Hi, the electricians who inspect AC charging points for electric cars keep asking us for a hand-held test adapter. A charging point stays dead until a car is connected, so they can't measure anything. The adapter has to pass itself off as a car and its lead, show which phases come on, and give an ordinary installation tester access to the three phases, neutral, earth and control pilot. They need to play no lead, a shorted one and leads of 13, 20, 32 and 63 A, vehicle states A to E, and three faults: pilot shorted, pilot earth lost, diode shorted. Before all that it must warn them if the station's earth is live, from 50 V up. No batteries. They also want to run a normal 2 kW heater from it for half an hour.

It fits the Type 2 socket of IEC 62196-2 (contact block 50.7 mm across the face and 33.5 deep, five 6 mm and two 3 mm contacts, 4 mm locking bolt). The tester's leads have 4 mm plugs with 20 mm shrouds, to IEC 61010-031, and the heater has a CEE 7 plug, 4.8 mm pins at 19. The supply is 230/400 V, but a few sites have 480 V, so rate it for that. Stations hang anywhere from knee to chest height, and people must be able to read the thing while it's plugged in. The part they hold can be up to 130 mm wide, 90 deep and 320 long with everything that sticks out, and the whole product must stay under 1 kg. It's used outdoors in dry weather and will be dropped a metre onto concrete.

We expect 3,000 a year and want to build it for €90 or less. Remember that we're a small instrument maker: three people on the bench, so hand wiring is what holds us up, and our presses run one material at a time.

---

**1. What the brief asks of the hardware**

The heater sets the current: 2,000 W / 230 V = 8.7 A, so I size the power paths for 10 A. The control pilot carries little, 12 V / 1 kΩ = 12 mA. Live metal must stay out of a finger's reach, and the case must insulate even when the station's earth is faulty. The bench needs few loose wires.

**2. A short lead between plug and instrument**

One rigid body on the plug would save a cable. At the limits, though, 1 kg with its centre 160 mm out puts 1 × 9.81 × 0.16 = 1.6 N·m on the station's socket, and the panel is stuck at the station's height. I use a separate plug with a handle, and a 9 mm seven-core cable: five cores of 1.5 mm² and two of 0.5 mm².

**3. Seven test sockets and a household socket in 130 × 320 mm**

The brief needs six test sockets. I add a second earth, so that the pilot can be measured against earth while the tester's own earth lead stays in. Seven sockets in a row, even at 17.5 mm pitch, need 6 × 17.5 + 16.5 = 121.5 mm, and 131.5 mm with 5 mm of wall and rubber on each side. So five stand on the front at 25 mm pitch, in two rows, and the pilot socket and a second earth socket go on the top end beside the cable.

The household socket has a 50 mm plate. On the front it would stretch the 273 mm instrument to 323 mm, so it goes on the back. Its body is 34 mm deep, and flush with the rear wall it would run through the circuit board. A hump, 80 × 57 mm, moves it out until 9 mm is left behind the board. The 10 A fuse sits beside it and is changed from outside.

**4. Test sockets that bolt straight onto the board**

Panel sockets with soldered leads would add five wires, with ten ends to make. Here each front socket's brass tube ends in an M3 stud that passes through the board and takes a washer and nut. The stud's core is about 4.5 mm², so 10 A gives 2.2 A/mm². Six single wires remain in the case, for the end sockets, household socket and fuse. This choice follows from the cost target and the small bench.

The live tube starts 3 mm below the socket's face, inside a plastic post. All seven sockets share one mould, run in four colours. Two flats keep them from turning in the panel.

**5. Playing the car without a battery**

A processor with buttons would need power before the station switches its mains on. Two six-way rotary switches with fixed resistors need none and hold their setting. The left one plays the lead, the right one the vehicle state. Steps of 30° give 150° of travel. Three keys make the faults; each moves 0.3 mm under a closed clear film, which also covers the lamps.

For the live-earth warning, the user touches a 9.5 mm nickel-plated dome. The finger's current passes high resistances on the board and flashes a red lamp, fed by the faulty earth itself.

**6. A case that insulates and survives the drop**

The shells are PC-ABS V0 with 2.5 mm walls. They hold about 150 cm³; aluminium, 1.5 g/cm³ heavier, would add some 225 g and bring 840 g to about 1,065 g, over the limit. It would also need earthing, and the earth is the very thing under test.

Rubber moulded onto the shells would need a two-material press, or a second mould and pass for each shell. Instead a separate EPDM boot, 2.5 mm thick, stretches over the closed case and covers its four screws.

**7. A plug that makes and breaks in the right order**

The contact block follows the Type 2 standard, with three recesses for the locking bolt. The earth pin stands 1 mm ahead of the phases and mates first. The pilot pin stands 6 mm behind them and breaks first, so the station can switch off before the power pins part.

Each pin has a collar, trapped between the carrier and a retainer with three screws. The nearest collars are 6.3 mm apart, and polyurethane is poured over them and their solder cups. Carrier, retainer and cable clamp are glass-filled PA6 V0.

If the instrument drops and hangs on its lead, the clamp must hold, not the solder. Three teeth and three saddle ribs squeeze the 9 mm jacket to 7.85 mm, with 0.5 mm left under the bar for tightening. A rubber sleeve at the handle and a spiral gland at the case spread the bending.

**8. Making it at 3,000 a year**

- *Shells, handle halves, end collar, carrier, retainer, clamp, sockets and their collars, knobs, keys:* injection moulding. It asks for draft, cored bosses and even walls, and slides for holes across the pull.
- *Boot, bend sleeve, dust cap:* rubber moulding, with lips that can be stripped off the core.
- *Socket tubes, pins, touch dome:* turned from brass bar and plated.
- *Key foil:* laser cut, with dial marks engraved. *Key membrane and socket foil:* die cut.
- *Circuit board:* etched and soldered. *Potting:* poured into the retainer's rim.
- *Bought:* switches, lamps, household socket with its lid, fuse and holder, cable, gland, nuts, washers, heat-shrink. All 21 tapping screws are 2.9 mm, in two lengths.

**9. Order of assembly**

1. Mould the socket bodies round their tubes. Solder switches and lamps to the board and press on the keys.
2. Stick the membrane and foils on the front shell; fit dome, sockets and gland.
3. Screw in the board, then put nuts on the switches, studs and dome.
4. Put the dust cap's eye on the bend sleeve, then thread the sleeve and end collar on the cable, and the retainer on its cores. Solder the pins in a jig, away from plastic; add the carrier, screw up and pot.
5. Lay this in one handle half, clamp the jacket, close the handle.
6. Fit the household socket and fuse holder to the rear shell, wire up, close the case.
7. Draw the plug through the boot's end window and stretch the boot on. Push on the knobs and the dust cap. Test insulation and every setting.

**10. Check against the brief**

- *Size, 130 × 90 × 320 mm:* met as drawn; 110 wide, 85 deep from knobs to the household socket's shut lid, 273 long with the cable guard.
- *Mass under 1 kg:* met as drawn, 840 g; to be weighed again with the relay, sign and phase fuses.
- *Type 2, 4 mm and CEE 7 interfaces:* drawn to their standard sizes; gauges still to be tried.
- *Lead ratings, states A to E, three faults:* met in layout, with six positions on each knob and three keys; voltages to be tested.
- *Phases shown, tester connected:* met in layout, with a red lamp for each phase and sockets for all six points; the lamps must still be tested in sunlight, and brighter ones fitted if a live phase could look dead.
- *No batteries:* met.
- *480 V:* missed at the household socket. Such a site has 480 / √3 = 277 V from phase to neutral, and the socket and its fuse are rated 250 V, so they mustn't be used there. A voltage-sensing relay on the board must keep that socket dead above 253 V (230 V + 10%); can the buyer do without the heater at those few sites? The rest is to be tested; the potting and the partition beside the pilot socket's stud serve it.
- *2 kW for half an hour:* 8.7 A is within the 10 A fuse and paths. About 3.5 W is lost at 10 A, and the phase fuse and relay will add about 1 W each; 5.5 W over 0.06 m² at 10 W/m²K is a mean rise of 9 K. The hot spots at the fuses and relay are to be tested.
- *Warning from 50 V:* missed in sunlight, where the touch lamp is too faint unless it's shaded; elsewhere to be tested.
- *Readable at any station height:* served by the lead; to be tried with users.
- *One-metre drop:* to be tested.
- *€90:* not costed. The board-mounted sockets, the single socket mould and the common screw serve it.
- *3,000 a year:* the moulded parts suit it; bench time is to be tested.

Trade-offs that I accept:

- The touch lamp runs on a tiny current and is faint; in sunlight it must be shaded. A missed warning can kill, so a reflective liquid-crystal sign, which needs only microamps, must join it and be tested from 50 V up.
- There is no gasket, so this is a dry-weather tool.
- Only the household socket is fused. The test sockets rely on the station's breaker. That may be 63 A on my 10 A paths, so their protection is missed: each phase needs a 10 A fuse, rated for 480 V, on the board; it will add a little to loop readings. The phase lamps must be fed ahead of these fuses, or a blown one would hide a live phase.
- A live earth also reaches the household socket's earth clips, so the touch test must come first. A hand could meet bare clips even before that, so a lid that springs shut covers them until someone lifts it.
- The pilot socket's stud ends close to that of L3, so the rear shell carries a partition between them.

The model that follows doesn't have the relay, sign and phase fuses. Each changes the board's circuit, so I have still to work out the relay's supply and trip circuit, the sign's drive from the finger's current, fuses that can break the station's short-circuit current, and the tracks for them all. All three guard against shock or fire, so I won't release it until they are in, costed and within the 160 g left.

design.py (build123d, millimetres) builds the pieces and their assembly, and ends with product, the parts list, where each made piece names the folder of its shop programs. Its other words: bodies: what moves as one, the first standing still; joins: how the copies of a body hold; joints: a tree, each at 0 in the pose drawn; holds_by: the pair that keeps a setting, or hand, or load; loose: taken away before the rest moves; stops: copies that meet at the end of a range; order: each copy with the way it comes from, and how far; show: about six seconds of the product at work; stands: false if it is held, hung or bolted down; bends: pressed aside as the other moves; in_place: wound, tied or threaded where it sits; yearly: how many are made in a year; spec: the ratings, loads, sizes and flows of such a product; harnesses: wires and cables with their ends, holds and runs, cut to length. Part 1 of 2:

FILE: design.py
from functools import cache
from math import cos, radians, sin, tan

from build123d import *


# The instrument: x across, y along it from its lower end, z out of the key foil. Plans are corners (x, y, radius) of the right half.
LENGTH = 204
BOOT_PLAN = [(49, 0, 16), (41, 50, 250), (41, 121, 3), (55, 124, 10), (54, LENGTH, 10)]
BOOT_MOUTH = [(33.5, 9, 3), (33.5, 127.5, 4), (46.5, 129.5, 3), (46.5, 198, 3)]
BOOT_WALL, WALL, EDGE_R, DRAFT = 2.5, 2.5, 6, 1
INSIDE = BOOT_WALL + WALL
TOP_Y = LENGTH - BOOT_WALL
HEAD_Z, RAMP_Y = 5.5, (117, 129)
REAR_Z, SPLIT_Z, LAP = -37, -30.5, 1.2
SCALLOP_Y = range(34, 100, 13)
FOIL_T, FOIL_R, MEMBRANE_T = 0.5, 0.75, 0.15
KEY_FOIL, KEY_FOIL_Y = (61, 99), 65
SOCKET_FOIL, SOCKET_FOIL_Y, PANEL_Z = (84, 62), 164, 5
SOCKET_PITCH, PHASE_Y = 25, 172
SOCKETS = {"L1": (-SOCKET_PITCH, PHASE_Y), "L2": (0, PHASE_Y), "L3": (SOCKET_PITCH, PHASE_Y),
           "PE": (-SOCKET_PITCH, PHASE_Y - SOCKET_PITCH), "N": (SOCKET_PITCH, PHASE_Y - SOCKET_PITCH)}
END_Z, GLAND_X, PILOT_SOCKET_Z, PILOT_SOCKET_X = -18, -16.5, -22, (10.5, 28)
LAMP_D, LAMPS = 4, [*((x, 107) for x in (-20.5, 0, 20.5)), (0, 61)]
LEDS = [Pos(lamp) * Rot(0, 0, turn) for lamp, turn in zip(LAMPS, (0, 0, 0, -90))]
KNOBS, KNOB_H = [(x, 82) for x in (-16.5, 16.5)], 19
KNOB_GAP, SKIRT_H = 0.6, 4.5
SHAFT_D, FLAT_Z, SHAFT_TOP, SHAFT_FLAT, BUSH_D, BUSH_TOP = 6, 7, 16.5, 1.5, 9, 2.5
RIB_W, RIB_GRIP, PLAY = 0.8, 0.25, 0.2
DETENT, POSITIONS, DIAL_FIRST, TICK_W = 30, 6, (-45, 75), 0.4
ROTARIES = [Pos(knob) * Rot(0, 0, first) for knob, first in zip(KNOBS, DIAL_FIRST)]
KNOB_SET = (105, 135)  # no lead, and state A
KEY_W, KEYS = 10.5, [(x, 33.5) for x in (-20, 0, 20)]
KEY_TRAVEL, KEY_PLAY, KEY_FLANGE, PUSH_H = 0.3, 0.5, 1.2, 6
KEY_TOP, KEY_FOOT = -FOIL_T - MEMBRANE_T - 0.05, -WALL - KEY_PLAY
PLUNGER_D, PLUNGER_TOP = 2.5, -2
ELECTRODE, DOME_D, DOME_RIM, DOME_H = (0, 50), 9.5, 0.6, 2.2
STUD_D, STUD_END, STUD_THREAD, STUD_KNURL_D, STUD_KNURL_END = 3, -20, 7, 3.3, -6
WASHER_T, RING_LUG_T = 0.5, 0.8
ROTARY_LEADS = [(0, 0), *(Vector(6.5, 0).rotate(Axis.Z, k * DETENT) for k in range(POSITIONS))]
PUSH_LEADS, LED_LEADS, LEAD_D, LEAD_HOLE = [(0, 0), (-2.5, 0), (2.5, 0)], [(0, -1.27), (0, 1.27)], 0.7, 1
BOARD_PLAN = [(32, 22, 3), (32, 132, 1), (41, 132, 2), (41, 176.3, 3)]
BOARD_Z, BOARD_T, TAIL_HOLE, FEED_HOLE = -13, 1.6, 3.5, 2.15
BOARD_BACK = BOARD_Z - BOARD_T
TERMINAL_NETS, TERMINAL_Y, PILOT_TERMINAL_X = ("PE", "L1", "L2", "L3", "N"), 135, 29
FEED_PADS = {(-36, 141): "PE", (-35, PHASE_Y): "L1", (35, 147): "N", (-36, 147): "PE"}
PILOT_PAD, PILOT_PAD_HOLE = (37.5, 135), 1.15
BOARD_SCREWS = [(s * x, y) for x, y in ((24, 50), (35, 159.5)) for s in (-1, 1)]
CASE_SCREWS = [(s * x, y) for x, y in ((30, 13), (42.5, 193)) for s in (-1, 1)]
SCREW_D, PILOT_D, CLEAR_D, WELL_D, BOSS_D, SEAT_T = 2.9, 2.3, 3.2, 6.4, 6, 2.5
KEY_HOLE, KNOB_HOLES, LAMP_HOLES = (KEY_W + 0.5, KEY_W + 0.5, 1.5), (KNOBS, 9.5), (LAMPS, LAMP_D + 0.6)
MEMBRANE_HOLES = [KNOB_HOLES, ([ELECTRODE], 4)]
FOIL_HOLES = [*MEMBRANE_HOLES, LAMP_HOLES]
POD, POD_Y, POD_Z = (80, 57), 160, -58
MAINS_X, FUSE_X, MAINS_SCREW_PITCH, MAINS_BLOCK = -10, 27, 38, (30, 16, 34)
MAINS_BOSS_H, FUSE_BODY, LID_HINGE = 9, (10.5, 26), (22.6, 6.2)
PARTITION, PARTITION_AT = (19, 1.2), (28.4, 177.4, -13.2)

# 4 mm safety socket, IEC 61010-031, for shrouds of 6.4 bore and 20 long: z = 0 on the panel.
SOCKET_D, COLLAR_H, SOCKET_FACE, TUBE_TOP, TUBE_BORE = 12, 3.5, 5.5, 2.5, 4
SOCKET_FLATS, SHROUD_DEPTH, TUBE_D, TUBE_DEPTH, TAIL_END, TAIL_THREAD = 11, 20, 4.8, 18, -22.5, 3.4
KNURL_D, KNURL_TOP, KNURL_END = 7.5, -15.3, -16.5
GROOVE_FLOOR, TUBE_SEAT = SOCKET_FACE - SHROUD_DEPTH, BOARD_Z - PANEL_Z
SOCKET_END = TUBE_SEAT + 0.3
TUBE = [(TUBE_D - 0.2, TUBE_TOP), (TUBE_D, TUBE_TOP - 0.5), (TUBE_D, KNURL_TOP), (KNURL_D, KNURL_TOP), (KNURL_D, KNURL_END),
        (6, KNURL_END), (6, TUBE_SEAT), (STUD_D, TUBE_SEAT), (STUD_D, TAIL_END + 0.4), (STUD_D - 0.8, TAIL_END)]

# The gland: z = 0 on the case.
CABLE_D, GLAND_D, GLAND_THREAD = 9, 16, 8
SPIRAL_Z, SPIRAL_PITCH, SPIRAL_TURNS, SPIRAL_BEND_R, SPIRAL_AIM = 23, 6.1, 7, 120, -30

# The plug: z up its axis from the floor, the key flat toward +x.
# Contact face to IEC 62196-2, Type 2 male; flat up it reads PP CP / L1 PE N / L2 L3, the mirror of the station's.
FACE_Z, BLOCK_H, FACE_D, FOOT_D, FLAT, BORE_DEPTH, PIN_SETBACK = 8, 33.5, 50.7, 51.6, 18.6, 29, 4
SHOULDER_Z, SHOULDER = FACE_Z + BLOCK_H, 1.5
FOOT_Z = SHOULDER_Z + SHOULDER
POWER_PINS = {"L1": (0, -16), "L2": (-13.9, -8), "L3": (-13.9, 8), "N": (0, 16), "PE": (0, 0)}
PILOT_PINS = {"PP": (11.2, -8), "CP": (11.2, 8)}
PINS = POWER_PINS | PILOT_PINS
POWER_PIN_D, POWER_BORE_D, PILOT_PIN_D, PILOT_BORE_D = 6, 14.5, 3, 10
PIN_COLLAR, CUP_D, CUP_H, CUP_DEPTH, NECK_H, NECK_IN = 2, 4, 10, 7, 3.5, 2.8
RETAINER_R, RETAINER_ANGLES, RIM_H, POTTING_H = 20, (55, 180, -55), 13.5, 12.5
LOCK_SLOT, LOCK_Z, LOCK_DEPTH, LOCK_ANGLES = (8, 4.8), FACE_Z + 24, 4, (0, 120, -120)
CAP_H, CAP_WALL, STRAP_W, STRAP_T = 41, 2.2, 7, 3
STRAP_PATH = [(-75, STRAP_T / 2), (-98.5, 7), (-115.5, 29), (-124.5, 72), (-126, 115), (-122, 158), (-116, 177)]

# The handle's tail: z along the cable, x toward the handle's back.
TAIL = Pos(0, 0, 91) * Rot(0, -40, 0)
SEAM = Plane(Pos(0, 0, 117) * Rot(0, -32, 0))
END_FACE = Plane(Pos(0, 0, 126) * Rot(0, -27, 0))
EYE_S, EYE_D, SLEEVE_END, SHRINK_END, SHRINK_D = 146, 25, 171, 198, 11.5
SLEEVE_NECK, CLAMP_S, CLAMP_PITCH, CLAMP_T, LUG_T = 18, 84, 18, 3, 3
CLAMP_BORE, SLEEVE_BORE, CAP_GRIP = CABLE_D - 1.3, SHRINK_D - 1.2, 0.9
SADDLE_BORE, TOOTH_W, TOOTH_PITCH, CLAMP_GAP = CABLE_D - 1, 2, 5, 0.5
LUGS = [(-16, 101), (19, 121)]
HANDLE_SEAT = 4


def tail(x, z):
    return (TAIL * Pos(x, 0, z)).position


# Handle sections: belly point, back point, half width, and the back's flat as a share of the radius.
HANDLE = [
    *((Vector(-28, 0, z), Vector(21, 0, z), 28, 0.75) for z in (38, 47, 56, 65, 73)),
    (Vector(-27, 0, 79.5), Vector(21, 0, 82), 27, 0.78),
    (Vector(-22.5, 0, 86), Vector(21, 0, 93), 23.5, 0.85),
    (Vector(-21.5, 0, 93), Vector(21, 0, 105), 21.5, 0.95),
    (Vector(-22.5, 0, 100), Vector(16, 0, 117), 20, 1.1),
    (Vector(-28, 0, 107.5), Vector(5, 0, 129.5), 19, 1.2),
    *((tail(belly, s), tail(back, s), half, 1.2) for s, belly, back, half in (
        (46, -12, 28.5, 19), (62, -15, 28.5, 19.5), (77, -19.5, 28.5, 20.5), (90, -24, 28.5, 21.5),
        (102, -25.5, 28.5, 22), (115, -24.5, 28.5, 22), (129, -23.5, 28.5, 21.5), (143, -22.5, 28, 21), (157, -21.5, 27.5, 20.5))),
]
HANDLE_SCREWS = [Vector(-21.5, 0, 63), Vector(12, 0, 100), *(tail(*lug) for lug in LUGS)]
GRIP_LINES = [[(-80, 145), (-63.5, 152), (-48.5, 156), (-15, 121), (-15, 97)], [(-10.5, 117), (-5.5, 111), (-7, 102), (-15, 94.5), (-25, 92)],
              [(-12.5, 118.5), (-12.5, 99)]]
GRIP_RIBS = [(-58, 148, 35), (-52, 145, 35), (-47, 141.5, 37), (-43, 138, 40), (-39, 134, 42), (-35, 130, 42), (-31.5, 125.5, 42),
             (-27.5, 121.5, 42), (-23.5, 116, 40), (-19.5, 110, 35), (-17, 104, 22), (-17, 98, 10)]  # upper end x, z and slope
GROOVE_W, GROOVE_DEPTH = 1, 0.5

CASE = Pos(0, 0, 3.2) * Rot(84, 0, 0)
PLUG = Pos(213, -159.5, 0) * Rot(0, 0, -59)
CABLE_ARCH = [(3, 35, 290), (20, 25, 303), (52, 8, 312), (89, -10, 303), (119, -28, 279)]
FLIP = Rot(0, 180, 0)
LOW = (Align.CENTER, Align.CENTER, Align.MIN)
HIGH = (Align.CENTER, Align.CENTER, Align.MAX)


def on_end(x, z=END_Z):
    """A place on the case's drafted top end, z outward."""
    return Pos(x, TOP_Y, SPLIT_Z) * Rot(DRAFT - 90, 0, 0) * Pos(0, SPLIT_Z - z)


def across(point):
    """A place whose z runs along y."""
    return Pos(point) * Rot(-90, 0, 0)


def polar(r, angle):
    return r * cos(radians(angle)), r * sin(radians(angle))


def turned(*corners):
    """A solid about Z through corners (diameter, z)."""
    with BuildPart() as solid:
        with BuildSketch(Plane.XZ):
            Polygon(*[(d / 2, z) for d, z in corners], align=None)
        revolve(axis=Axis.Z)
    return solid.part


def post(d, tip, root, draft=0.6):
    """A boss or core pin, d across at z = tip and wider toward z = root."""
    return turned((0, tip), (d, tip), (d + 2 * abs(root - tip) * tan(radians(draft)), root), (0, root))


def pilot_hole(mouth, floor):
    """For a tapping screw: on size at its mouth, and drafted toward its floor."""
    return post(PILOT_D, mouth, floor, -0.5)


def keyed_hole():
    """The cut-out for a socket or the fuse holder, whose two flats keep it from turning."""
    with BuildSketch() as hole:
        Circle((SOCKET_D + PLAY) / 2)
        Rectangle(SOCKET_FLATS + PLAY, 2 * SOCKET_D, mode=Mode.INTERSECT)
    return hole.sketch


def plan(corners, inset=0):
    """A symmetric outline with rounded corners."""
    corners = corners + [(-x, y, r) for x, y, r in reversed(corners)]
    with BuildSketch() as outline:
        Polygon(*[(x, y) for x, y, _ in corners], align=None)
        for x, y, r in corners:
            fillet(outline.vertices().sort_by_distance((x, y, 0))[0], r)
        if inset:
            offset(amount=-inset)
    return outline.sketch


@cache
def hull(inset):
    """The instrument's body, so far inside the boot's skin."""
    rear, front = REAR_Z + inset, BOOT_WALL - inset
    with BuildPart() as body:
        with BuildSketch(Plane.XY.offset(rear)):
            add(plan(BOOT_PLAN, inset - (SPLIT_Z - rear) * tan(radians(DRAFT))))
        extrude(amount=50, taper=DRAFT)
        with BuildSketch(Plane.YZ) as above:
            foot, crest = (y + inset / 5 for y in RAMP_Y)
            Polygon((-5, front), (foot, front), (crest, front + HEAD_Z), (210, front + HEAD_Z), (210, 30), (-5, 30), align=None)
            fillet(above.vertices().filter_by_position(Axis.X, 100, 150), 8)
        extrude(amount=60, both=True, mode=Mode.SUBTRACT)
        faces = body.faces()
        top = Shell([f for f in faces if f.normal_at().Z > 0.5])
        rim = [e for e in top.edges() if abs(e.center().X) > 1 or not 10 < e.center().Y < 190]
        fillet(rim + faces.sort_by(Axis.Z)[0].edges(), EDGE_R - inset)
    return body.part


def pod(inset):
    """The hump on the rear shell that takes the mains socket and the fuse."""
    with BuildPart() as hump:
        with BuildSketch(Plane(Pos(0, POD_Y, REAR_Z + INSIDE) * FLIP)):
            RectangleRounded(POD[0] - 2 * inset, POD[1] - 2 * inset, 8 - inset)
        extrude(amount=REAR_Z + INSIDE - POD_Z - inset, taper=DRAFT)
        fillet(hump.edges().group_by(Axis.Z)[0], 3 - inset)
    return hump.part


def make_front_shell():
    with BuildPart() as shell:
        add(hull(BOOT_WALL))
        add(hull(INSIDE), mode=Mode.SUBTRACT)
        split(bisect_by=Plane.XY.offset(SPLIT_Z))
        with BuildSketch(Plane.XY.offset(SPLIT_Z)):
            add(plan(BOOT_PLAN, INSIDE - WALL / 2))
        extrude(amount=LAP + 0.2, mode=Mode.SUBTRACT)
        for x, y in [*BOARD_SCREWS, *CASE_SCREWS, ELECTRODE]:
            under = (HEAD_Z if y > RAMP_Y[1] else 0) - WALL
            with Locations((x, y)):
                add(post(BOSS_D, BOARD_Z, under + 0.5))
                add(pilot_hole(BOARD_Z, under), mode=Mode.SUBTRACT)
        for (w, h), y, z in ((KEY_FOIL, KEY_FOIL_Y, -MEMBRANE_T), (SOCKET_FOIL, SOCKET_FOIL_Y, PANEL_Z)):
            with BuildSketch(Plane((0, y, z - FOIL_T))):
                RectangleRounded(w + 0.5, h + 0.5, 1)
            extrude(amount=2, mode=Mode.SUBTRACT)
        with BuildSketch(Plane.XY.offset(BOARD_Z)):
            add(panel_holes([KNOB_HOLES, LAMP_HOLES, ([ELECTRODE], CLEAR_D)]))
            with Locations(*SOCKETS.values()):
                add(keyed_hole())
        extrude(amount=HEAD_Z - BOARD_Z, mode=Mode.SUBTRACT)
        add(end_holes(), mode=Mode.SUBTRACT)
    return shell.part


def panel_holes(rounds):
    with BuildSketch() as holes:
        with Locations(*KEYS):
            RectangleRounded(*KEY_HOLE)
        for spots, d in rounds:
            with Locations(*spots):
                Circle(d / 2)
    return holes.sketch


def end_holes():
    with BuildPart() as holes:
        with BuildSketch(Plane(across(on_end(GLAND_X).position)).offset(-WALL - 0.5)):
            Circle(GLAND_D / 2 + 0.15)  # gland hole M16
        with BuildSketch(*(Plane(across(on_end(x, PILOT_SOCKET_Z).position)).offset(-WALL - 0.5) for x in PILOT_SOCKET_X)):
            add(keyed_hole())
        extrude(amount=40)
    return holes.part


def make_rear_shell():
    with BuildPart() as shell:
        add(hull(BOOT_WALL))
        add(hull(INSIDE), mode=Mode.SUBTRACT)
        split(bisect_by=Plane.XY.offset(SPLIT_Z), keep=Keep.BOTTOM)
        with BuildSketch(Plane.XY.offset(REAR_Z + INSIDE)):
            add(plan(BOOT_PLAN, INSIDE - WALL / 2 + 0.15))
            add(plan(BOOT_PLAN, INSIDE + 0.2), mode=Mode.SUBTRACT)
        extrude(amount=SPLIT_Z + LAP - REAR_Z - INSIDE)
        add(pod(0))
        add(pod(WALL), mode=Mode.SUBTRACT)
        with Locations(*CASE_SCREWS):
            add(post(WELL_D + 3, BOARD_Z, REAR_Z + INSIDE - 0.5))
            add(post(WELL_D, BOARD_Z - SEAT_T, REAR_Z), mode=Mode.SUBTRACT)
            Hole(CLEAR_D / 2, 20)
        with Locations((MAINS_X, POD_Y, POD_Z)):
            Hole(22.25, 3)
            with GridLocations(MAINS_SCREW_PITCH, MAINS_SCREW_PITCH, 2, 2):
                add(post(BOSS_D, MAINS_BOSS_H, 1))
                add(pilot_hole(0, MAINS_BOSS_H), mode=Mode.SUBTRACT)
        with BuildSketch(Plane((FUSE_X, POD_Y, POD_Z))):
            add(keyed_hole())
        extrude(amount=WALL, mode=Mode.SUBTRACT)
        height = PARTITION_AT[2] - POD_Z - WALL
        with BuildSketch(Plane(PARTITION_AT).offset(-height)):  # parts the pilot socket's stud from that of L3
            Rectangle(*(size + 2 * height * tan(radians(0.5)) for size in PARTITION))
        extrude(amount=height, taper=0.5)
    return shell.part


def boot_window():
    with BuildPart() as window:
        with BuildSketch(Plane(across(on_end(4).position)).offset(-0.5)):
            RectangleRounded(72, 25.5, 7)
        extrude(amount=40)
    return window.part


def make_boot():
    with BuildPart() as scallop:
        with BuildSketch(Plane.YZ):
            with BuildLine():
                ThreePointArc((22, -18), (24, 0), (22, 18))
                Polyline((22, 18), (0, 18), (0, -18), (22, -18))
            make_face()
        revolve(axis=Axis.Z)
    with BuildPart() as boot:
        add(hull(0))
        add(hull(BOOT_WALL), mode=Mode.SUBTRACT)
        with BuildSketch(Plane.XY.offset(-5)):
            add(plan(BOOT_MOUTH))
        extrude(amount=20, mode=Mode.SUBTRACT)
        with BuildSketch(Plane((0, POD_Y, REAR_Z))):
            RectangleRounded(POD[0] + 1, POD[1] + 1, 8.5)
        extrude(amount=INSIDE, mode=Mode.SUBTRACT)
        add(boot_window(), mode=Mode.SUBTRACT)
        for y in SCALLOP_Y:
            for skin, normal in hull(0).find_intersection_points(Axis((-60, y, (REAR_Z + BOOT_WALL) / 2), (1, 0, 0))):
                with Locations(skin + normal * 23.3):
                    add(scallop.part, mode=Mode.SUBTRACT)
    return boot.part


def dial_ticks():
    """Both ends of each line between two switch positions."""
    return [[Vector(knob) + Vector(polar(r, first + DETENT * (k - 0.5))) for r in (10.5, 15.5)]
            for knob, first in zip(KNOBS, DIAL_FIRST) for k in range(POSITIONS + 1)]


def make_key_foil():  # the overlay's face layer frames the keys and lamps on the closed membrane
    with BuildPart() as foil:
        with BuildSketch():
            with Locations((0, KEY_FOIL_Y)):
                RectangleRounded(*KEY_FOIL, FOIL_R)
            add(panel_holes(FOIL_HOLES), mode=Mode.SUBTRACT)
        extrude(amount=FOIL_T)
        with BuildSketch(Plane.XY.offset(FOIL_T)):
            for inner, outer in dial_ticks():
                SlotCenterPoint((inner + outer) / 2, outer, TICK_W)
        extrude(amount=-0.3, mode=Mode.SUBTRACT)
    return foil.part


KEY_MEMBRANE = KEY_FOIL, KEY_FOIL_Y, MEMBRANE_T, MEMBRANE_HOLES  # closed over keys and lamps
SOCKET_FILM = SOCKET_FOIL, SOCKET_FOIL_Y, FOIL_T, [(SOCKETS.values(), SOCKET_D + 0.5)]


def make_film(size, y, thickness, holes):
    with BuildPart() as film:
        with BuildSketch():
            with Locations((0, y)):
                RectangleRounded(*size, FOIL_R)
            for spots, d in holes:
                with Locations(*spots):
                    Circle(d / 2, mode=Mode.SUBTRACT)
        extrude(amount=thickness)
    return film.part


def thread_flats(top):
    """What the two flats take off an M12 barrel, from top down."""
    with BuildPart() as flats:
        with BuildSketch(Plane.XZ):
            Polygon((SOCKET_FLATS / 2, top), (SOCKET_FLATS / 2 - 0.12, top - 13), (SOCKET_D, top - 13), (SOCKET_D, top), align=None)
        extrude(amount=SOCKET_D, both=True)
        mirror(about=Plane.YZ)
    return flats.part


def make_socket_body():
    """Moulded round its tube, whose knurled flange lies buried in the floor against push, pull and twist."""
    with BuildPart() as body:
        add(turned((4.3, SOCKET_FACE), (5.95, SOCKET_FACE), (6.3, GROOVE_FLOOR), (8.65, GROOVE_FLOOR), (9, SOCKET_FACE), (14, SOCKET_FACE),
                   (14.2, COLLAR_H), (SOCKET_D, COLLAR_H), (SOCKET_D, -8), (10.7, -8.5), (10.5, SOCKET_END), (4.3, SOCKET_END)))
        fillet(body.edges().group_by(Axis.Z)[-1].sort_by(SortBy.LENGTH)[-1], 0.8)
        add(thread_flats(COLLAR_H), mode=Mode.SUBTRACT)
        add(make_socket_tube(), mode=Mode.SUBTRACT)
    return body.part


def make_socket_collar():
    return turned((SOCKET_D + 0.3, 0), (16.5, 0), (15, COLLAR_H), (SOCKET_D + PLAY, COLLAR_H))


def drilled(outside, bore=0, depth=0):
    """A turned piece from its outside corners, top down, with a drilled hole in its top."""
    top, bottom = outside[0][1], outside[-1][1]
    hole = [(0, top - depth - 0.3 * bore), (bore, top - depth), (bore, top)] if bore else [(0, top)]
    return turned(*hole, *outside, (0, bottom))


def make_socket_tube():
    return drilled(TUBE, TUBE_BORE, TUBE_DEPTH)


def make_electrode():
    with BuildPart() as electrode:
        with BuildSketch(Plane.XZ):
            with BuildLine():
                Polyline((0, DOME_H), (0, STUD_END), (STUD_D / 2 - 0.4, STUD_END), (STUD_D / 2, STUD_END + 0.4), (STUD_D / 2, STUD_KNURL_END - 0.5),
                         (STUD_KNURL_D / 2, STUD_KNURL_END), (STUD_KNURL_D / 2, 0), (DOME_D / 2, 0), (DOME_D / 2, DOME_RIM))
                TangentArc((0, DOME_H), (DOME_D / 2, DOME_RIM), tangent=(1, 0))
            make_face()
        revolve(axis=Axis.Z)
    return electrode.part


def shaft_section(d, flat=SHAFT_FLAT):
    with BuildSketch() as section:
        Circle(d / 2)
        if flat:
            with Locations((flat, 0)):
                Rectangle(d, 2 * d, mode=Mode.INTERSECT)
    return section.sketch


def ribbed_bore(d, flat):
    """A seat that clears its shaft and grips it with four crush ribs."""
    with BuildSketch() as bore:
        add(shaft_section(d + PLAY, flat))
        with PolarLocations(0, 2, angular_range=180):
            Rectangle(2 * d, RIB_W, mode=Mode.SUBTRACT)
        add(shaft_section(d - RIB_GRIP, flat))
    return bore.sketch


def make_knob():
    with BuildPart() as knob:
        add(turned((0, KNOB_H), (11.5, KNOB_H), (13.5, SKIRT_H + 1), (17, SKIRT_H - 0.5), (17.5, KNOB_GAP), (14, KNOB_GAP), (13.8, 2.5),
                   (9, 3.5), (8.5, FLAT_Z + 1), (0, FLAT_Z + 1)))
        fillet(knob.edges().group_by(Axis.Z)[-1], 0.8)
        with PolarLocations(10.2, 6, 30):
            add(turned((0, SKIRT_H + 1), (7.4, SKIRT_H + 1), (10, KNOB_H), (0, KNOB_H)), mode=Mode.SUBTRACT)
        for section, depth, draft in ((shaft_section(SHAFT_D + 2 * PLAY), 4.5, DRAFT), (ribbed_bore(SHAFT_D, SHAFT_FLAT), SHAFT_TOP - FLAT_Z, 0)):
            with BuildSketch(Plane.XY.offset(FLAT_Z)):  # lead-in and seat
                add(section)
            extrude(amount=depth, taper=draft, mode=Mode.SUBTRACT)
        with Locations((4.5, 0, KNOB_H)):
            Box(6, 1, 0.8, mode=Mode.SUBTRACT)  # index line
    return knob.part


def make_key():  # the pusher under the membrane
    with BuildPart() as key:
        with BuildSketch(Plane.XY.offset(KEY_FOOT)):
            RectangleRounded(KEY_W, KEY_W, 1.25)
        extrude(amount=KEY_TOP - KEY_FOOT, taper=DRAFT)
        fillet(key.edges().group_by(Axis.Z)[-1], 0.4)
        with BuildSketch(Plane.XY.offset(KEY_FOOT)):
            RectangleRounded(KEY_W + 2.5, KEY_W + 2.5, 2)
        extrude(amount=-KEY_FLANGE)
        with BuildSketch(Plane.XY.offset(PLUNGER_TOP)):
            RectangleRounded(KEY_W - 2.6, KEY_W - 2.6, 0.5)
            Circle(2.5, mode=Mode.SUBTRACT)
            add(ribbed_bore(PLUNGER_D, 0))
        extrude(amount=-4, mode=Mode.SUBTRACT)
    return key.part


def make_board():
    with BuildPart() as board:
        with BuildSketch():
            add(plan(BOARD_PLAN))
            for spots, d in ((BOARD_SCREWS, CLEAR_D), ([*SOCKETS.values(), ELECTRODE], TAIL_HOLE), (FEED_PADS, FEED_HOLE), ([PILOT_PAD], PILOT_PAD_HOLE)):
                with Locations(*spots):
                    Circle(d / 2, mode=Mode.SUBTRACT)
            for places, leads in ((ROTARIES, ROTARY_LEADS), (KEYS, PUSH_LEADS), (LEDS, LED_LEADS)):
                with Locations(*places), Locations(*leads):
                    Circle(LEAD_HOLE / 2, mode=Mode.SUBTRACT)
        extrude(amount=BOARD_T)
    return board.part


def dee(grow=0):
    """The Type 2 outline at the block's foot, grown all round. The drafted flat has its size at mid height."""
    with BuildSketch() as outline:
        Circle(FOOT_D / 2 + grow)
        with Locations((FLAT + (FOOT_D - FACE_D) / 4 + grow + 10, 0)):
            Rectangle(20, 70, mode=Mode.SUBTRACT)
        fillet(outline.vertices().group_by(Axis.X)[-1], 11 + grow)
    return outline.sketch


def lock_recess(angle):  # for the station's 4 mm bolt
    """On size at its floor, and wider outward; those at the sides flare so that their slides draw along y."""
    (length, width), floor, reach = LOCK_SLOT, (FOOT_D / 2 if angle else FLAT) - LOCK_DEPTH, 40
    flare = reach * tan(radians(angle - 90 * round(angle / 90)))
    frame = Plane((*polar(floor, angle), LOCK_Z), z_dir=(*polar(1, angle), 0), x_dir=(0, 0, 1))
    with BuildPart() as recess:
        with BuildSketch(frame):
            RectangleRounded(length, width, 2)
        with BuildSketch(frame.offset(reach)), Locations((0, flare / 2)):
            RectangleRounded(length + 2, width + 2 + abs(flare), 3)
        loft()
    return recess.part


RETAINER_SCREWS, CORNER_CORES = [polar(RETAINER_R, angle) for angle in RETAINER_ANGLES], [polar(22.5, angle) for angle in (66, -66)]


def carrier_holes(d):
    """In the carrier's back: three pilot holes, and three that core out thick places."""
    with BuildPart() as holes:
        for spots, depth in ((RETAINER_SCREWS + CORNER_CORES, 9), ([(10.5, 0)], 16)):
            with Locations(*spots):
                add(post(d, FOOT_Z - depth, FOOT_Z + NECK_H))
    return holes.part


def neck_room():
    """The room inside the carrier's neck, with the pockets between the pins' seats; z = 0 behind the collars."""
    with BuildPart() as room:
        with BuildSketch(Plane.XY.offset(NECK_H) * Rot(180, 0, 0)):
            add(dee(-NECK_IN - 1.4))
        extrude(amount=NECK_H + 3, taper=0.6)
        for spots, d, top in ((POWER_PINS.values(), 12, 0), (PILOT_PINS.values(), 9, 0), (RETAINER_SCREWS + CORNER_CORES, 5.5, NECK_H)):
            with Locations(*spots):
                add(post(d, top, -3), mode=Mode.SUBTRACT)
    return room.part


def make_carrier():
    with BuildPart() as carrier:
        with BuildSketch(Plane.XY.offset(SHOULDER_Z) * Rot(180, 0, 0)):
            add(dee())
        extrude(amount=BLOCK_H, taper=Vector(BLOCK_H, (FOOT_D - FACE_D) / 2).get_angle(Vector(1, 0)))
        with BuildSketch(Plane.XY.offset(SHOULDER_Z)):  # stops on the socket's rim
            add(dee(CAP_WALL))
        extrude(amount=SHOULDER)
        with BuildSketch(Plane.XY.offset(FOOT_Z)):  # the neck walls the live collars off from the handle's joint
            add(dee(-NECK_IN))
        extrude(amount=NECK_H, taper=0.6)
        floor, seat = FACE_Z + BORE_DEPTH, FOOT_Z - PIN_COLLAR
        for pins, d, bore in ((POWER_PINS, POWER_PIN_D + PLAY, POWER_BORE_D), (PILOT_PINS, PILOT_PIN_D + PLAY, PILOT_BORE_D)):
            with Locations(*pins.values()):
                add(turned((0, FACE_Z), (bore + 0.3, FACE_Z), (bore - 0.3, floor), (d, floor), (d, seat), (d + 3.1, seat), (d + 3.1, FOOT_Z),
                           (0, FOOT_Z)), mode=Mode.SUBTRACT)
        for radius, angles, depth in ((14.8, [0], 18.5), (RETAINER_R, RETAINER_ANGLES, 24.5), (21, LOCK_ANGLES[1:], 18.5)):  # cored between the bores
            with Locations(*(polar(radius, a) for a in angles)):
                add(post(3, FACE_Z + depth, FACE_Z), mode=Mode.SUBTRACT)
        add(Pos(0, 0, FOOT_Z) * neck_room(), mode=Mode.SUBTRACT)
        add(carrier_holes(PILOT_D), mode=Mode.SUBTRACT)
        for angle in LOCK_ANGLES:
            add(lock_recess(angle), mode=Mode.SUBTRACT)
    return carrier.part


def collar_posts():
    """They stand under the retainer, on the pins' collars."""
    with BuildPart() as posts:
        for pins, d in ((POWER_PINS, 8), (PILOT_PINS, 6)):
            with Locations(*pins.values()):
                add(post(d, 0, NECK_H))
    return posts.part


def rim_room():
    """The room inside the retainer's rim, and three holes that let the resin down into the neck."""
    with BuildPart() as room:
        with BuildSketch(Plane.XY.offset(RIM_H) * Rot(180, 0, 0)):
            add(dee(-2.7))
        extrude(amount=RIM_H - NECK_H - WALL, taper=0.6)
        with Locations((10, 0), polar(17, 120), polar(17, -120)):
            add(post(4, NECK_H, NECK_H + WALL))
    return room.part


def make_retainer():
    with BuildPart() as retainer:
        with BuildSketch(Plane.XY.offset(NECK_H)):
            add(dee(-1.3))
        extrude(amount=RIM_H - NECK_H, taper=0.6)
        add(rim_room(), mode=Mode.SUBTRACT)
        add(collar_posts())
        for spots, bore in ((PINS.values(), CUP_D + 0.3), (RETAINER_SCREWS, CLEAR_D)):
            with Locations(*spots):
                add(post(bore, 0, NECK_H + WALL), mode=Mode.SUBTRACT)
    return retainer.part


def make_potting():
    """It seals the pins in the carrier, and covers cups and screws up to the cores' insulation."""
    with BuildPart() as potting:
        add(neck_room())
        add(rim_room())
        split(bisect_by=Plane.XY.offset(POTTING_H), keep=Keep.BOTTOM)
        add(collar_posts(), mode=Mode.SUBTRACT)
        for pins, core in ((POWER_PINS, 3.1), (PILOT_PINS, 1.8)):
            with Locations(*pins.values()):
                add(turned((0, 0), (CUP_D, 0), (CUP_D, CUP_H), (core, CUP_H), (core, RIM_H), (0, RIM_H)), mode=Mode.SUBTRACT)
        with Locations((0, 0, NECK_H + WALL)), Locations(*RETAINER_SCREWS):
            Cylinder(2.75, 2.4, align=LOW, mode=Mode.SUBTRACT)
    return potting.part


def pin_outside(d, setback):
    """A contact pin from its wire cup to its tip; z = 0 behind the collar."""
    tip = FACE_Z + setback - FOOT_Z
    return [(CUP_D - 0.4, CUP_H), (CUP_D, CUP_H - 0.2), (CUP_D, 0), (d + 3, 0), (d + 3, -PIN_COLLAR), (d, -PIN_COLLAR), (d, tip + d / 4), (0.7 * d, tip)]


POWER_PIN = pin_outside(POWER_PIN_D, PIN_SETBACK), 1.8, CUP_DEPTH
EARTH_PIN = pin_outside(POWER_PIN_D, PIN_SETBACK - 1), 1.8, CUP_DEPTH  # mates first
PROXIMITY_PIN = pin_outside(PILOT_PIN_D, PIN_SETBACK), 1.2, CUP_DEPTH
CONTROL_PIN = pin_outside(PILOT_PIN_D, PIN_SETBACK + 6), 1.2, CUP_DEPTH  # mates last and breaks first


def make_pin(pin):
    return drilled(*pin)


def faired(rows):
    """Twice as many rows, on a smooth curve that doesn't overshoot the given ones."""
    out = [rows[0]]
    for a, b, c in zip(rows, rows[1:], [*rows[2:], None]):
        out += [[(p + q) / 2 for p, q in zip(a, b)], [(p + q * 6 + r) / 8 for p, q, r in zip(a, b, c)] if c else b]
    return out


@cache
def handle_body(inset):
    """The far half of the handle as a solid, so far inside its skin."""
    sections, lean = [], radians(3)
    for belly, back, half, flat in faired(HANDLE):
        chord = (back - belly).normalized()
        belly, back = belly + chord * inset, back - chord * inset
        turns = [radians(a) for a in range(0, 181, 10)]
        reach = [(1 + (max(cos(t - lean), 0) / flat) ** 16) ** (-1 / 16) for t in turns]
        points = [belly + (back - belly) * ((1 + r * cos(t)) / (1 + reach[0])) + Vector(0, (half - inset) * r * sin(t)) for r, t in zip(reach, turns)]
        ends = [(Vector(0, side) - chord * lean) * (half * reach[k] * turns[1]) for side, k in ((1, 0), (-1, -1))]
        curve = Edge.make_spline(points, ends, parameters=list(range(len(points))), scale=False)
        sections.append(Wire([curve, Edge.make_line(belly, back)]))
    return Solid.make_loft(sections)


def handle_trimmed(inset):
    """The same from the contact block's foot to the collar's seam, with drafted ends."""
    lean = Rot(0.6, 0, 0)
    return handle_body(inset).split(Plane(Pos(0, 0, FOOT_Z) * lean)).split(Plane(TAIL * SEAM.location * lean.inverse()), Keep.BOTTOM)


@cache
def handle_shell():
    """What both halves share, drawn as the far one."""
    with BuildPart() as grooves:
        with BuildSketch(Plane.XZ.offset(1)):
            ribs = [[(x, z), Vector(x, z) - Vector(polar(20, slope))] for x, z, slope in GRIP_RIBS]
            for line in GRIP_LINES + ribs:
                for a, b in zip(line, line[1:]):
                    SlotCenterPoint((Vector(a) + Vector(b)) / 2, b, GROOVE_W)
        extrude(amount=-30)
        add(handle_body(GROOVE_DEPTH), mode=Mode.SUBTRACT)
    with BuildPart() as shell:
        add(handle_trimmed(0))
        add(grooves.part, mode=Mode.SUBTRACT)
        add(handle_body(WALL).split(Plane(Pos(0, 0, FOOT_Z + NECK_H - PLAY) * Rot(-0.6, 0, 0))), mode=Mode.SUBTRACT)
        with BuildSketch(Plane.XY.offset(FOOT_Z)):
            add(dee(0.25 - NECK_IN), rotation=0.6)
        extrude(amount=NECK_H, mode=Mode.SUBTRACT)
    return shell.part


def handle_bosses(d):
    """Screw bosses, clipped to the wall; those at the collar's lugs stand back from the parting."""
    with BuildPart() as bosses:
        for point, start in zip(HANDLE_SCREWS, (0, 0, LUG_T / 2, LUG_T / 2)):
            with Locations(across(point)):
                add(post(d, start, 30))
        add(handle_body(WALL / 2), mode=Mode.INTERSECT)
    return bosses.part


def handle_wells():
    with BuildPart() as wells:
        with Locations(*map(across, HANDLE_SCREWS)):
            add(post(WELL_D, HANDLE_SEAT, 30))
    return wells.part


def handle_lap(play):
    """The tongue along the halves' joint or, with play, its rebate."""
    with BuildPart() as lap:
        for inset, mode in ((WALL / 2 - play, Mode.ADD), (WALL - 0.1 + 5 * play, Mode.SUBTRACT)):
            extrude(handle_body(inset).faces().filter_by(Plane.XZ)[0], LAP + play, both=True, mode=mode)
        split(bisect_by=Plane.XY.offset(FOOT_Z + 8 - play))
        split(bisect_by=Plane(TAIL * SEAM.location).offset(play - 3), keep=Keep.BOTTOM)
        with Locations(*map(across, HANDLE_SCREWS[:2])):
            Hole(WELL_D / 2 + 4 - play, 2 * LAP)
    return lap.part


def make_far_handle():
    with BuildPart() as half:
        add(handle_shell())
        add(handle_lap(0.1), mode=Mode.SUBTRACT)
        add(handle_bosses(WELL_D + 3))
        add(handle_wells(), mode=Mode.SUBTRACT)
        with Locations(*map(across, HANDLE_SCREWS)):
            Hole(CLEAR_D / 2, HANDLE_SEAT + 1)
    return half.part


def make_near_handle():
    clamp = TAIL * across((0, 0, CLAMP_S))
    with BuildPart() as saddle:
        with BuildSketch(Plane(clamp * Pos(0, 0, 22) * FLIP)):
            Rectangle(CLAMP_PITCH, TOOTH_W + 0.4)
            with GridLocations(0, 2 * TOOTH_PITCH, 1, 2):
                Rectangle(SADDLE_BORE + 4, TOOTH_W + 0.4)
        extrude(amount=22 - CLAMP_GAP, taper=0.6)
        with Locations(clamp), GridLocations(CLAMP_PITCH, 0, 2, 1):
            add(post(BOSS_D, CLAMP_GAP, 30))
        with Locations(clamp):
            Cylinder(SADDLE_BORE / 2, 3 * TOOTH_PITCH, rotation=(90, 0, 0), mode=Mode.SUBTRACT)
        add(handle_body(WALL / 2), mode=Mode.INTERSECT)
    with BuildPart() as pilots:
        with Locations(*map(across, HANDLE_SCREWS), *(clamp * Pos(s * CLAMP_PITCH / 2, 0) for s in (-1, 1))):
            add(post(PILOT_D - 0.4, 25, 0, 0.55))
        add(handle_body(WALL + 0.5), mode=Mode.INTERSECT)
    with BuildPart() as half:
        add(handle_shell())
        add(handle_lap(0))
        add(handle_bosses(BOSS_D))
        add(saddle.part)
        add(pilots.part, mode=Mode.SUBTRACT)
        mirror(about=Plane.XZ, mode=Mode.REPLACE)
    return half.part


def clamp_blank():
    with BuildPart() as blank:
        with BuildSketch():
            RectangleRounded(CLAMP_PITCH + 7, 2 * TOOTH_PITCH + TOOTH_W, 3.5)
        extrude(amount=CABLE_D, taper=DRAFT)
    return blank.part


def make_clamp_bar():
    with BuildPart() as bar:
        add(clamp_blank())
        with BuildSketch(Plane.XZ):
            Rectangle(2 * CLAMP_PITCH, 2 * CLAMP_T)
            Circle(CABLE_D / 2 + 2.7)
            Circle(CLAMP_BORE / 2, mode=Mode.SUBTRACT)
        extrude(amount=2 * TOOTH_PITCH, both=True, mode=Mode.INTERSECT)
        with GridLocations(0, TOOTH_PITCH, 1, 2):  # the jacket swells between three teeth
            Cylinder(CABLE_D / 2 + PLAY, TOOTH_PITCH - TOOTH_W, rotation=(90, 0, 0), mode=Mode.SUBTRACT)
        with GridLocations(CLAMP_PITCH, 0, 2, 1):
            Hole(CLEAR_D / 2)
    return bar.part


def tail_body(inset):
    """Both halves of the handle's body behind the seam, in the tail's frame."""
    with BuildPart() as body:
        add(TAIL.inverse() * handle_body(inset))
        split(bisect_by=SEAM.offset(-inset / 2))
        split(bisect_by=END_FACE.offset(-inset), keep=Keep.BOTTOM)
        mirror(about=Plane.XZ)
    return body.part


def make_end_collar():
    with BuildPart() as collar:
        add(tail_body(0))
        chamfer(collar.faces().filter_by(END_FACE).edges(), 0.8)
        add(tail_body(WALL), mode=Mode.SUBTRACT)
        for x, s in LUGS:
            with BuildSketch(Plane(Pos(x, 0, s + 20) * FLIP)):
                Rectangle(7, LUG_T + 0.35)
            extrude(amount=24, taper=0.6)
            with Locations(across((x, 0, s))):
                Hole(CLEAR_D / 2, LUG_T)
        split(bisect_by=END_FACE, keep=Keep.BOTTOM)
        add(post(SLEEVE_NECK, 132, 110), mode=Mode.SUBTRACT)
    return collar.part


def sleeve_bore():
    return turned((0, 60), (CABLE_D, 60), (CABLE_D, EYE_S), (SLEEVE_BORE, EYE_S), (SLEEVE_BORE, 220), (0, 220))


def make_bend_sleeve():
    with BuildPart() as pockets:
        for s, length, sides in ((163, 4.5, (-1, 1)), (154.5, 5, (-1, 1)), (135, 5, (-1,)), (129, 3, (-1,))):
            with Locations(*((side * (14 if length > 3 else 19), y, s) for side in sides for y in (-12, 12))):
                Box(20, 20, length, align=LOW)
        add(turned((0, 120), (27, 120), (21, SLEEVE_END), (0, SLEEVE_END)), mode=Mode.SUBTRACT)
    with BuildPart() as sleeve:
        add(turned((0, 120), (33.5, 120), (26, SLEEVE_END), (0, SLEEVE_END)))
        fillet(sleeve.edges().group_by(Axis.Z)[-1], 0.8)
        split(bisect_by=END_FACE.offset(4))
        add(pockets.part, mode=Mode.SUBTRACT)
        add(turned(*((d, EYE_S + side * STRAP_T / 2) for d, side in ((EYE_D, -1), (40, -1), (40, 1), (EYE_D, 1)))), mode=Mode.SUBTRACT)
        for d, low, high in ((27, 2.2, 4), (38, 0, 2.2), (SLEEVE_NECK, -WALL, 0)):  # waist, flange and neck
            add(post(d, 100, 160, 0).split(END_FACE.offset(low)).split(END_FACE.offset(high), Keep.BOTTOM))
        bead = turned((0, 110), (SLEEVE_NECK - 2, 110), (SLEEVE_NECK + 3, 116), (SLEEVE_NECK + 3, 140), (0, 140))
        add(bead.split(END_FACE.offset(-WALL), Keep.BOTTOM))
        add(sleeve_bore(), mode=Mode.SUBTRACT)
    return sleeve.part


def cap_room():
    """The cap's inside grips the contact block, a little under its size."""
    with BuildPart() as room:
        with BuildSketch(Plane.XY.offset(SHOULDER_Z) * Rot(180, 0, 0)):
            add(dee(-CAP_GRIP / 2))
        extrude(amount=SHOULDER_Z - STRAP_T, taper=0.75)
        with BuildSketch(Plane.XY.offset(SHOULDER_Z) * Rot(180, 0, 0)):  # lead-in
            add(dee(0.8))
        extrude(amount=4, taper=20)
    return room.part


def make_dust_cap():
    with BuildPart() as cap:
        with BuildSketch():
            add(dee(CAP_WALL))
        extrude(amount=CAP_H)
        with BuildSketch() as base:
            Polygon((15, -13), (41, -7.5), (41, 7.5), (15, 13), align=None)
            fillet(base.vertices().group_by(Axis.X)[-1], 4)
            add(dee(CAP_WALL + 1))
            Rectangle(-STRAP_PATH[0][0], STRAP_W, align=(Align.MAX, Align.CENTER))
            fillet([v for v in base.vertices() if -35 < v.X < -20 and abs(v.Y) > 1], 12)
        extrude(amount=STRAP_T)
        add(cap_room(), mode=Mode.SUBTRACT)
        with BuildLine() as path:  # the strap is moulded in its hanging curve
            Spline(*((x, 0, z) for x, z in STRAP_PATH), tail(-18.5, EYE_S), tangents=((-1, 0, 0), TAIL.x_axis.direction), tangent_scalars=(1, 1))
        with BuildSketch(Plane.YZ.offset(STRAP_PATH[0][0])):
            Rectangle(STRAP_W, STRAP_T, align=(Align.CENTER, Align.MIN))
        sweep(path=path.line)
        with Locations(path.line.edges()[0] @ 0.945):  # the pip below the eye
            Cylinder(1.5, STRAP_T, rotation=(0, -60, 0), align=LOW)
        with BuildSketch(Plane(TAIL).offset(EYE_S - STRAP_T / 2)):
            with Locations((1.5, 0)):
                Circle(19.5)
            Rectangle(18.5, STRAP_W, align=(Align.MAX, Align.CENTER))
            Circle(EYE_D / 2 + 0.5, mode=Mode.SUBTRACT)
        extrude(amount=STRAP_T)
    return cap.part


# Bought parts

def on_spiral(length):
    """A place on the bent axis of the gland's guard, so far along it."""
    return Rot(0, 0, SPIRAL_AIM) * Pos(SPIRAL_BEND_R, 0, SPIRAL_Z) * Rot(0, length / radians(SPIRAL_BEND_R), 0) * Pos(-SPIRAL_BEND_R, 0, 0)


def make_gland():
    coil = []
    for k in range(12 * SPIRAL_TURNS + 1):
        place = on_spiral(SPIRAL_PITCH * k / 12) * Rot(0, 0, 210 + 30 * k)
        outer = 7.9 - 0.015 * k
        coil.append(place * Wire.make_polygon([(5.1, 0, -1.9), (outer, 0, -1.4), (outer, 0, 1.4), (5.1, 0, 1.9)]))
    with BuildPart() as gland:
        add(turned((0, -GLAND_THREAD), (GLAND_D, -GLAND_THREAD), (GLAND_D, 0), (15, 0), (15, 18), (18.5, 18), (17, SPIRAL_Z + 0.5), (0, SPIRAL_Z + 0.5)))
        for z, height in ((0, 4), (7, 11.5)):
            with BuildSketch(Plane.XY.offset(z)):
                RegularPolygon(9.5, 6, major_radius=False, rotation=30)
                Circle(10.5, mode=Mode.INTERSECT)
            extrude(amount=height)
        with Locations((0, 0, 7)), PolarLocations(9.8, 6, 30):  # ribs on the cap's corners
            Box(2, 2.4, 11.5, align=LOW)
        Hole(CABLE_D / 2, 30)
        add(Solid.make_loft(coil))
        with Locations(on_spiral(SPIRAL_PITCH * SPIRAL_TURNS - 1)):
            add(turned((9.8, 0), (14.5, 0), (14, 6), (9.8, 6)))
    return gland.part


def make_nut(d, flats, height):
    with BuildPart() as nut:
        with BuildSketch():
            RegularPolygon(flats / 2, 6, major_radius=False)
            Circle(d / 2, mode=Mode.SUBTRACT)
        extrude(amount=height)
    return nut.part


def make_lock_nut():
    return make_nut(STUD_D, 5.5, 2.4) + turned((STUD_D, 2.4), (5.2, 2.4), (4.4, 4), (STUD_D, 4))


def make_wave_washer():
    return turned((CLEAR_D, 0), (7, 0), (7, WASHER_T), (CLEAR_D, WASHER_T))


def make_screw(length):
    with BuildPart() as screw:
        add(turned((0, -length), (0.6, -length), (SCREW_D, 2.3 - length), (SCREW_D, 0), (5.5, 0), (5.5, 1.4), (3.6, 2.4), (0, 2.4)))
        with Locations((0, 0, 2.4)), PolarLocations(0, 2, angular_range=180):
            Box(2.8, 0.6, 2.6, mode=Mode.SUBTRACT)
    return screw.part


def leaded(body, leads):
    """A part that stands on the board, with its leads through it."""
    with BuildPart() as part:
        add(body)
        with Locations((0, 0, BOARD_Z)), Locations(*leads):
            Cylinder(LEAD_D / 2, BOARD_T + 1, align=HIGH)
    return part.part


def make_rotary_switch():
    return leaded(turned((0, BOARD_Z), (17, BOARD_Z), (17, -WALL), (BUSH_D, -WALL), (BUSH_D, BUSH_TOP), (6.05, BUSH_TOP), (6.05, -6),
                         (10.1, -6), (10.1, -8), (0, -8)), ROTARY_LEADS)


def make_switch_shaft():
    with BuildPart() as shaft:
        add(turned((0, -8), (10, -8), (10, -6.05), (SHAFT_D, -6.05), (SHAFT_D, FLAT_Z), (0, FLAT_Z)))
        with BuildSketch(Plane.XY.offset(FLAT_Z)):
            add(shaft_section(SHAFT_D))
        extrude(amount=SHAFT_TOP - FLAT_Z)
    return shaft.part


def make_push_switch():
    with BuildPart() as switch:
        with Locations((0, 0, BOARD_Z + PUSH_H)):
            Box(8, 8, PUSH_H, align=HIGH)
            Hole(2.05, 4 + KEY_TRAVEL)
    return leaded(switch.part, PUSH_LEADS)


def make_plunger():
    top = BOARD_Z + PUSH_H
    return turned((0, top - 4), (4, top - 4), (4, top + 2), (PLUNGER_D, top + 2), (PLUNGER_D, PLUNGER_TOP), (0, PLUNGER_TOP))


def make_led():
    return leaded(turned((0, BOARD_Z), (5, BOARD_Z), (5, -4), (LAMP_D, -4), (LAMP_D, -0.9), (0, -0.9)), LED_LEADS)


def make_mains_socket():  # CEE 7/3: well 39 x 17.5, pins 4.8 at 19
    with BuildPart() as socket:
        with BuildSketch():
            RectangleRounded(50, 50, 5)
        extrude(amount=4)
        Cylinder(22, 16, align=HIGH)
        Box(*MAINS_BLOCK, align=HIGH)
        with BuildSketch(Plane.XY.offset(4)):
            Circle(19.5)
            with GridLocations(0, 37, 1, 2):
                Rectangle(4, 4, mode=Mode.SUBTRACT)  # earth clips
        extrude(amount=-17.5, mode=Mode.SUBTRACT)
        with GridLocations(19, 0, 2, 1):
            Hole(2.6, 33)
        with Locations((0, 0, 4)), GridLocations(MAINS_SCREW_PITCH, MAINS_SCREW_PITCH, 2, 2):
            CounterBoreHole(CLEAR_D / 2, 3, 2.4, 4)
        with Locations((0, LID_HINGE[0], 4)), GridLocations(19, 0, 2, 1):
            Box(3, 4, 3.7, align=LOW)  # lugs for the lid's pin
        with Locations((0, *LID_HINGE)):
            Cylinder(1, 18, rotation=(0, 90, 0))
    return socket.part


def make_mains_lid():  # covers the well and its earth clips, between the screws
    with BuildPart() as lid:
        with BuildSketch(Plane.XY.offset(4.1)):
            Circle(21)
            Rectangle(15.8, LID_HINGE[0] - 1, align=(Align.CENTER, Align.MIN))
            with Locations((0, -22)):
                Rectangle(14, 9)  # finger tab
        extrude(amount=3)
        with Locations((0, *LID_HINGE)):
            Cylinder(2, 15.8, rotation=(0, 90, 0))
            Cylinder(1.025, 20, rotation=(0, 90, 0), mode=Mode.SUBTRACT)
    return lid.part


def make_fuse_holder():
    d, length = FUSE_BODY
    with BuildPart() as holder:
        add(turned((0, -length), (d, -length), (d, -9), (SOCKET_D, -9), (SOCKET_D, 0), (15, 0), (14.5, 2), (9, 2), (9, -6), (5.4, -6), (5.4, -21), (0, -21)))
        add(thread_flats(0), mode=Mode.SUBTRACT)
    return holder.part


def make_fuse_cap():
    with BuildPart() as cap:
        add(turned((0, 4), (11.5, 4), (12, 2), (9, 2), (9, -5), (5.2, -5), (5.2, -1), (0, -1)))
        with Locations((0, 0, 4)):
            Box(8, 1.2, 2.4, mode=Mode.SUBTRACT)
    return cap.part


def make_fuse():  # IEC 60127, 5 x 20
    return turned((0, -1), (5.2, -1), (5.2, -6), (4.8, -6), (4.8, -16), (5.2, -16), (5.2, -21), (0, -21))


def make_shrink_sleeve():
    return turned((CABLE_D, EYE_S), (SHRINK_D, EYE_S), (SHRINK_D, 179), (10.4, 182), (10.4, SHRINK_END), (CABLE_D, SHRINK_END))


def at(frame, *point):
    return [round(v, 3) for v in (frame * Pos(*point)).position]


def way(frame, *direction):
    return [round(v, 6) for v in (frame * Pos(*direction)).position - frame.position]

SOCKET_AT = [*(CASE * Pos(x, y, PANEL_Z) for x, y in SOCKETS.values()), *(CASE * on_end(x, PILOT_SOCKET_Z) for x in PILOT_SOCKET_X)]
TERMINAL_AT = [place * Pos(0, 0, TUBE_SEAT - (BOARD_T if k < 5 else RING_LUG_T)) * FLIP for k, place in enumerate(SOCKET_AT)]
KNOB_AT = [CASE * Pos(knob) * Rot(0, 0, angle) for knob, angle in zip(KNOBS, KNOB_SET)]
KEY_AT = [CASE * Pos(key) for key in KEYS]
GLAND_AT = CASE * on_end(GLAND_X)
MAINS_AT, FUSE_AT = (CASE * Pos(x, POD_Y, POD_Z) * FLIP for x in (MAINS_X, FUSE_X))
TAIL_AT = PLUG * TAIL
CLAMP_AT = TAIL_AT * across((0, 0, CLAMP_S))

if __name__ == "__main__":
    socket, collar, tube, ring_nut = make_socket_body(), make_socket_collar(), make_socket_tube(), make_nut(SOCKET_D, 14, 3)
    knob, rotary, shaft, key, push, plunger, led = make_knob(), make_rotary_switch(), make_switch_shaft(), make_key(), make_push_switch(), make_plunger(), make_led()
    short_screw, long_screw, power_pin = make_screw(9.5), make_screw(13), make_pin(POWER_PIN)
    pin_at = {net: PLUG * Pos(x, y, FOOT_Z) for net, (x, y) in PINS.items()}
    assembly = Compound(children=[
        CASE * make_front_shell(),  # Front shell-1
        CASE * make_rear_shell(),  # Rear shell-1
        CASE * make_boot(),  # Boot-1
        CASE * Pos(0, 0, -FOIL_T) * make_key_foil(),  # Key foil-1
        CASE * Pos(0, 0, -FOIL_T - MEMBRANE_T) * make_film(*KEY_MEMBRANE),  # Key membrane-1
        CASE * Pos(0, 0, PANEL_Z - FOIL_T) * make_film(*SOCKET_FILM),  # Socket foil-1
        *[place * socket for place in SOCKET_AT[:3]],  # Black socket
        *[place * socket for place in SOCKET_AT[3::2]],  # Green socket
        SOCKET_AT[4] * socket,  # Blue socket-1
        SOCKET_AT[6] * socket,  # Yellow socket-1
        *[place * collar for place in SOCKET_AT],  # Socket collar
        *[place * tube for place in SOCKET_AT],  # Socket tube
        *[place * Pos(0, 0, HEAD_Z - PANEL_Z - WALL) * FLIP * ring_nut for place in SOCKET_AT[:5]],  # Panel nut
        *[place * Pos(0, 0, -WALL) * FLIP * ring_nut for place in (*SOCKET_AT[5:], FUSE_AT)],  # Panel nut
        GLAND_AT * make_gland(),  # Cable gland-1
        GLAND_AT * Pos(0, 0, -WALL) * FLIP * make_nut(GLAND_D, 22, 5),  # Gland nut-1
        CASE * Pos(0, 0, BOARD_BACK) * make_board(),  # Circuit board-1
        *[CASE * place * rotary for place in ROTARIES],  # Rotary switch
        *[CASE * place * make_nut(BUSH_D, 11, 2) for place in ROTARIES],  # Switch nut
        *[place * shaft for place in KNOB_AT],  # Switch shaft
        *[place * knob for place in KNOB_AT],  # Knob
        *[place * push for place in KEY_AT],  # Push switch
        *[place * plunger for place in KEY_AT],  # Switch plunger
        *[place * key for place in KEY_AT],  # Key
        *[CASE * place * led for place in LEDS[:3]],  # Phase LED
        CASE * LEDS[3] * led,  # Warning LED-1
        CASE * Pos(ELECTRODE) * make_electrode(),  # Touch electrode-1
        *[place * make_wave_washer() for place in (CASE * Pos(*ELECTRODE, BOARD_BACK) * FLIP, *TERMINAL_AT)],  # Wave washer
        *[place * Pos(0, 0, WASHER_T) * make_nut(STUD_D, 5.5, 1.5) for place in TERMINAL_AT],  # Terminal nut
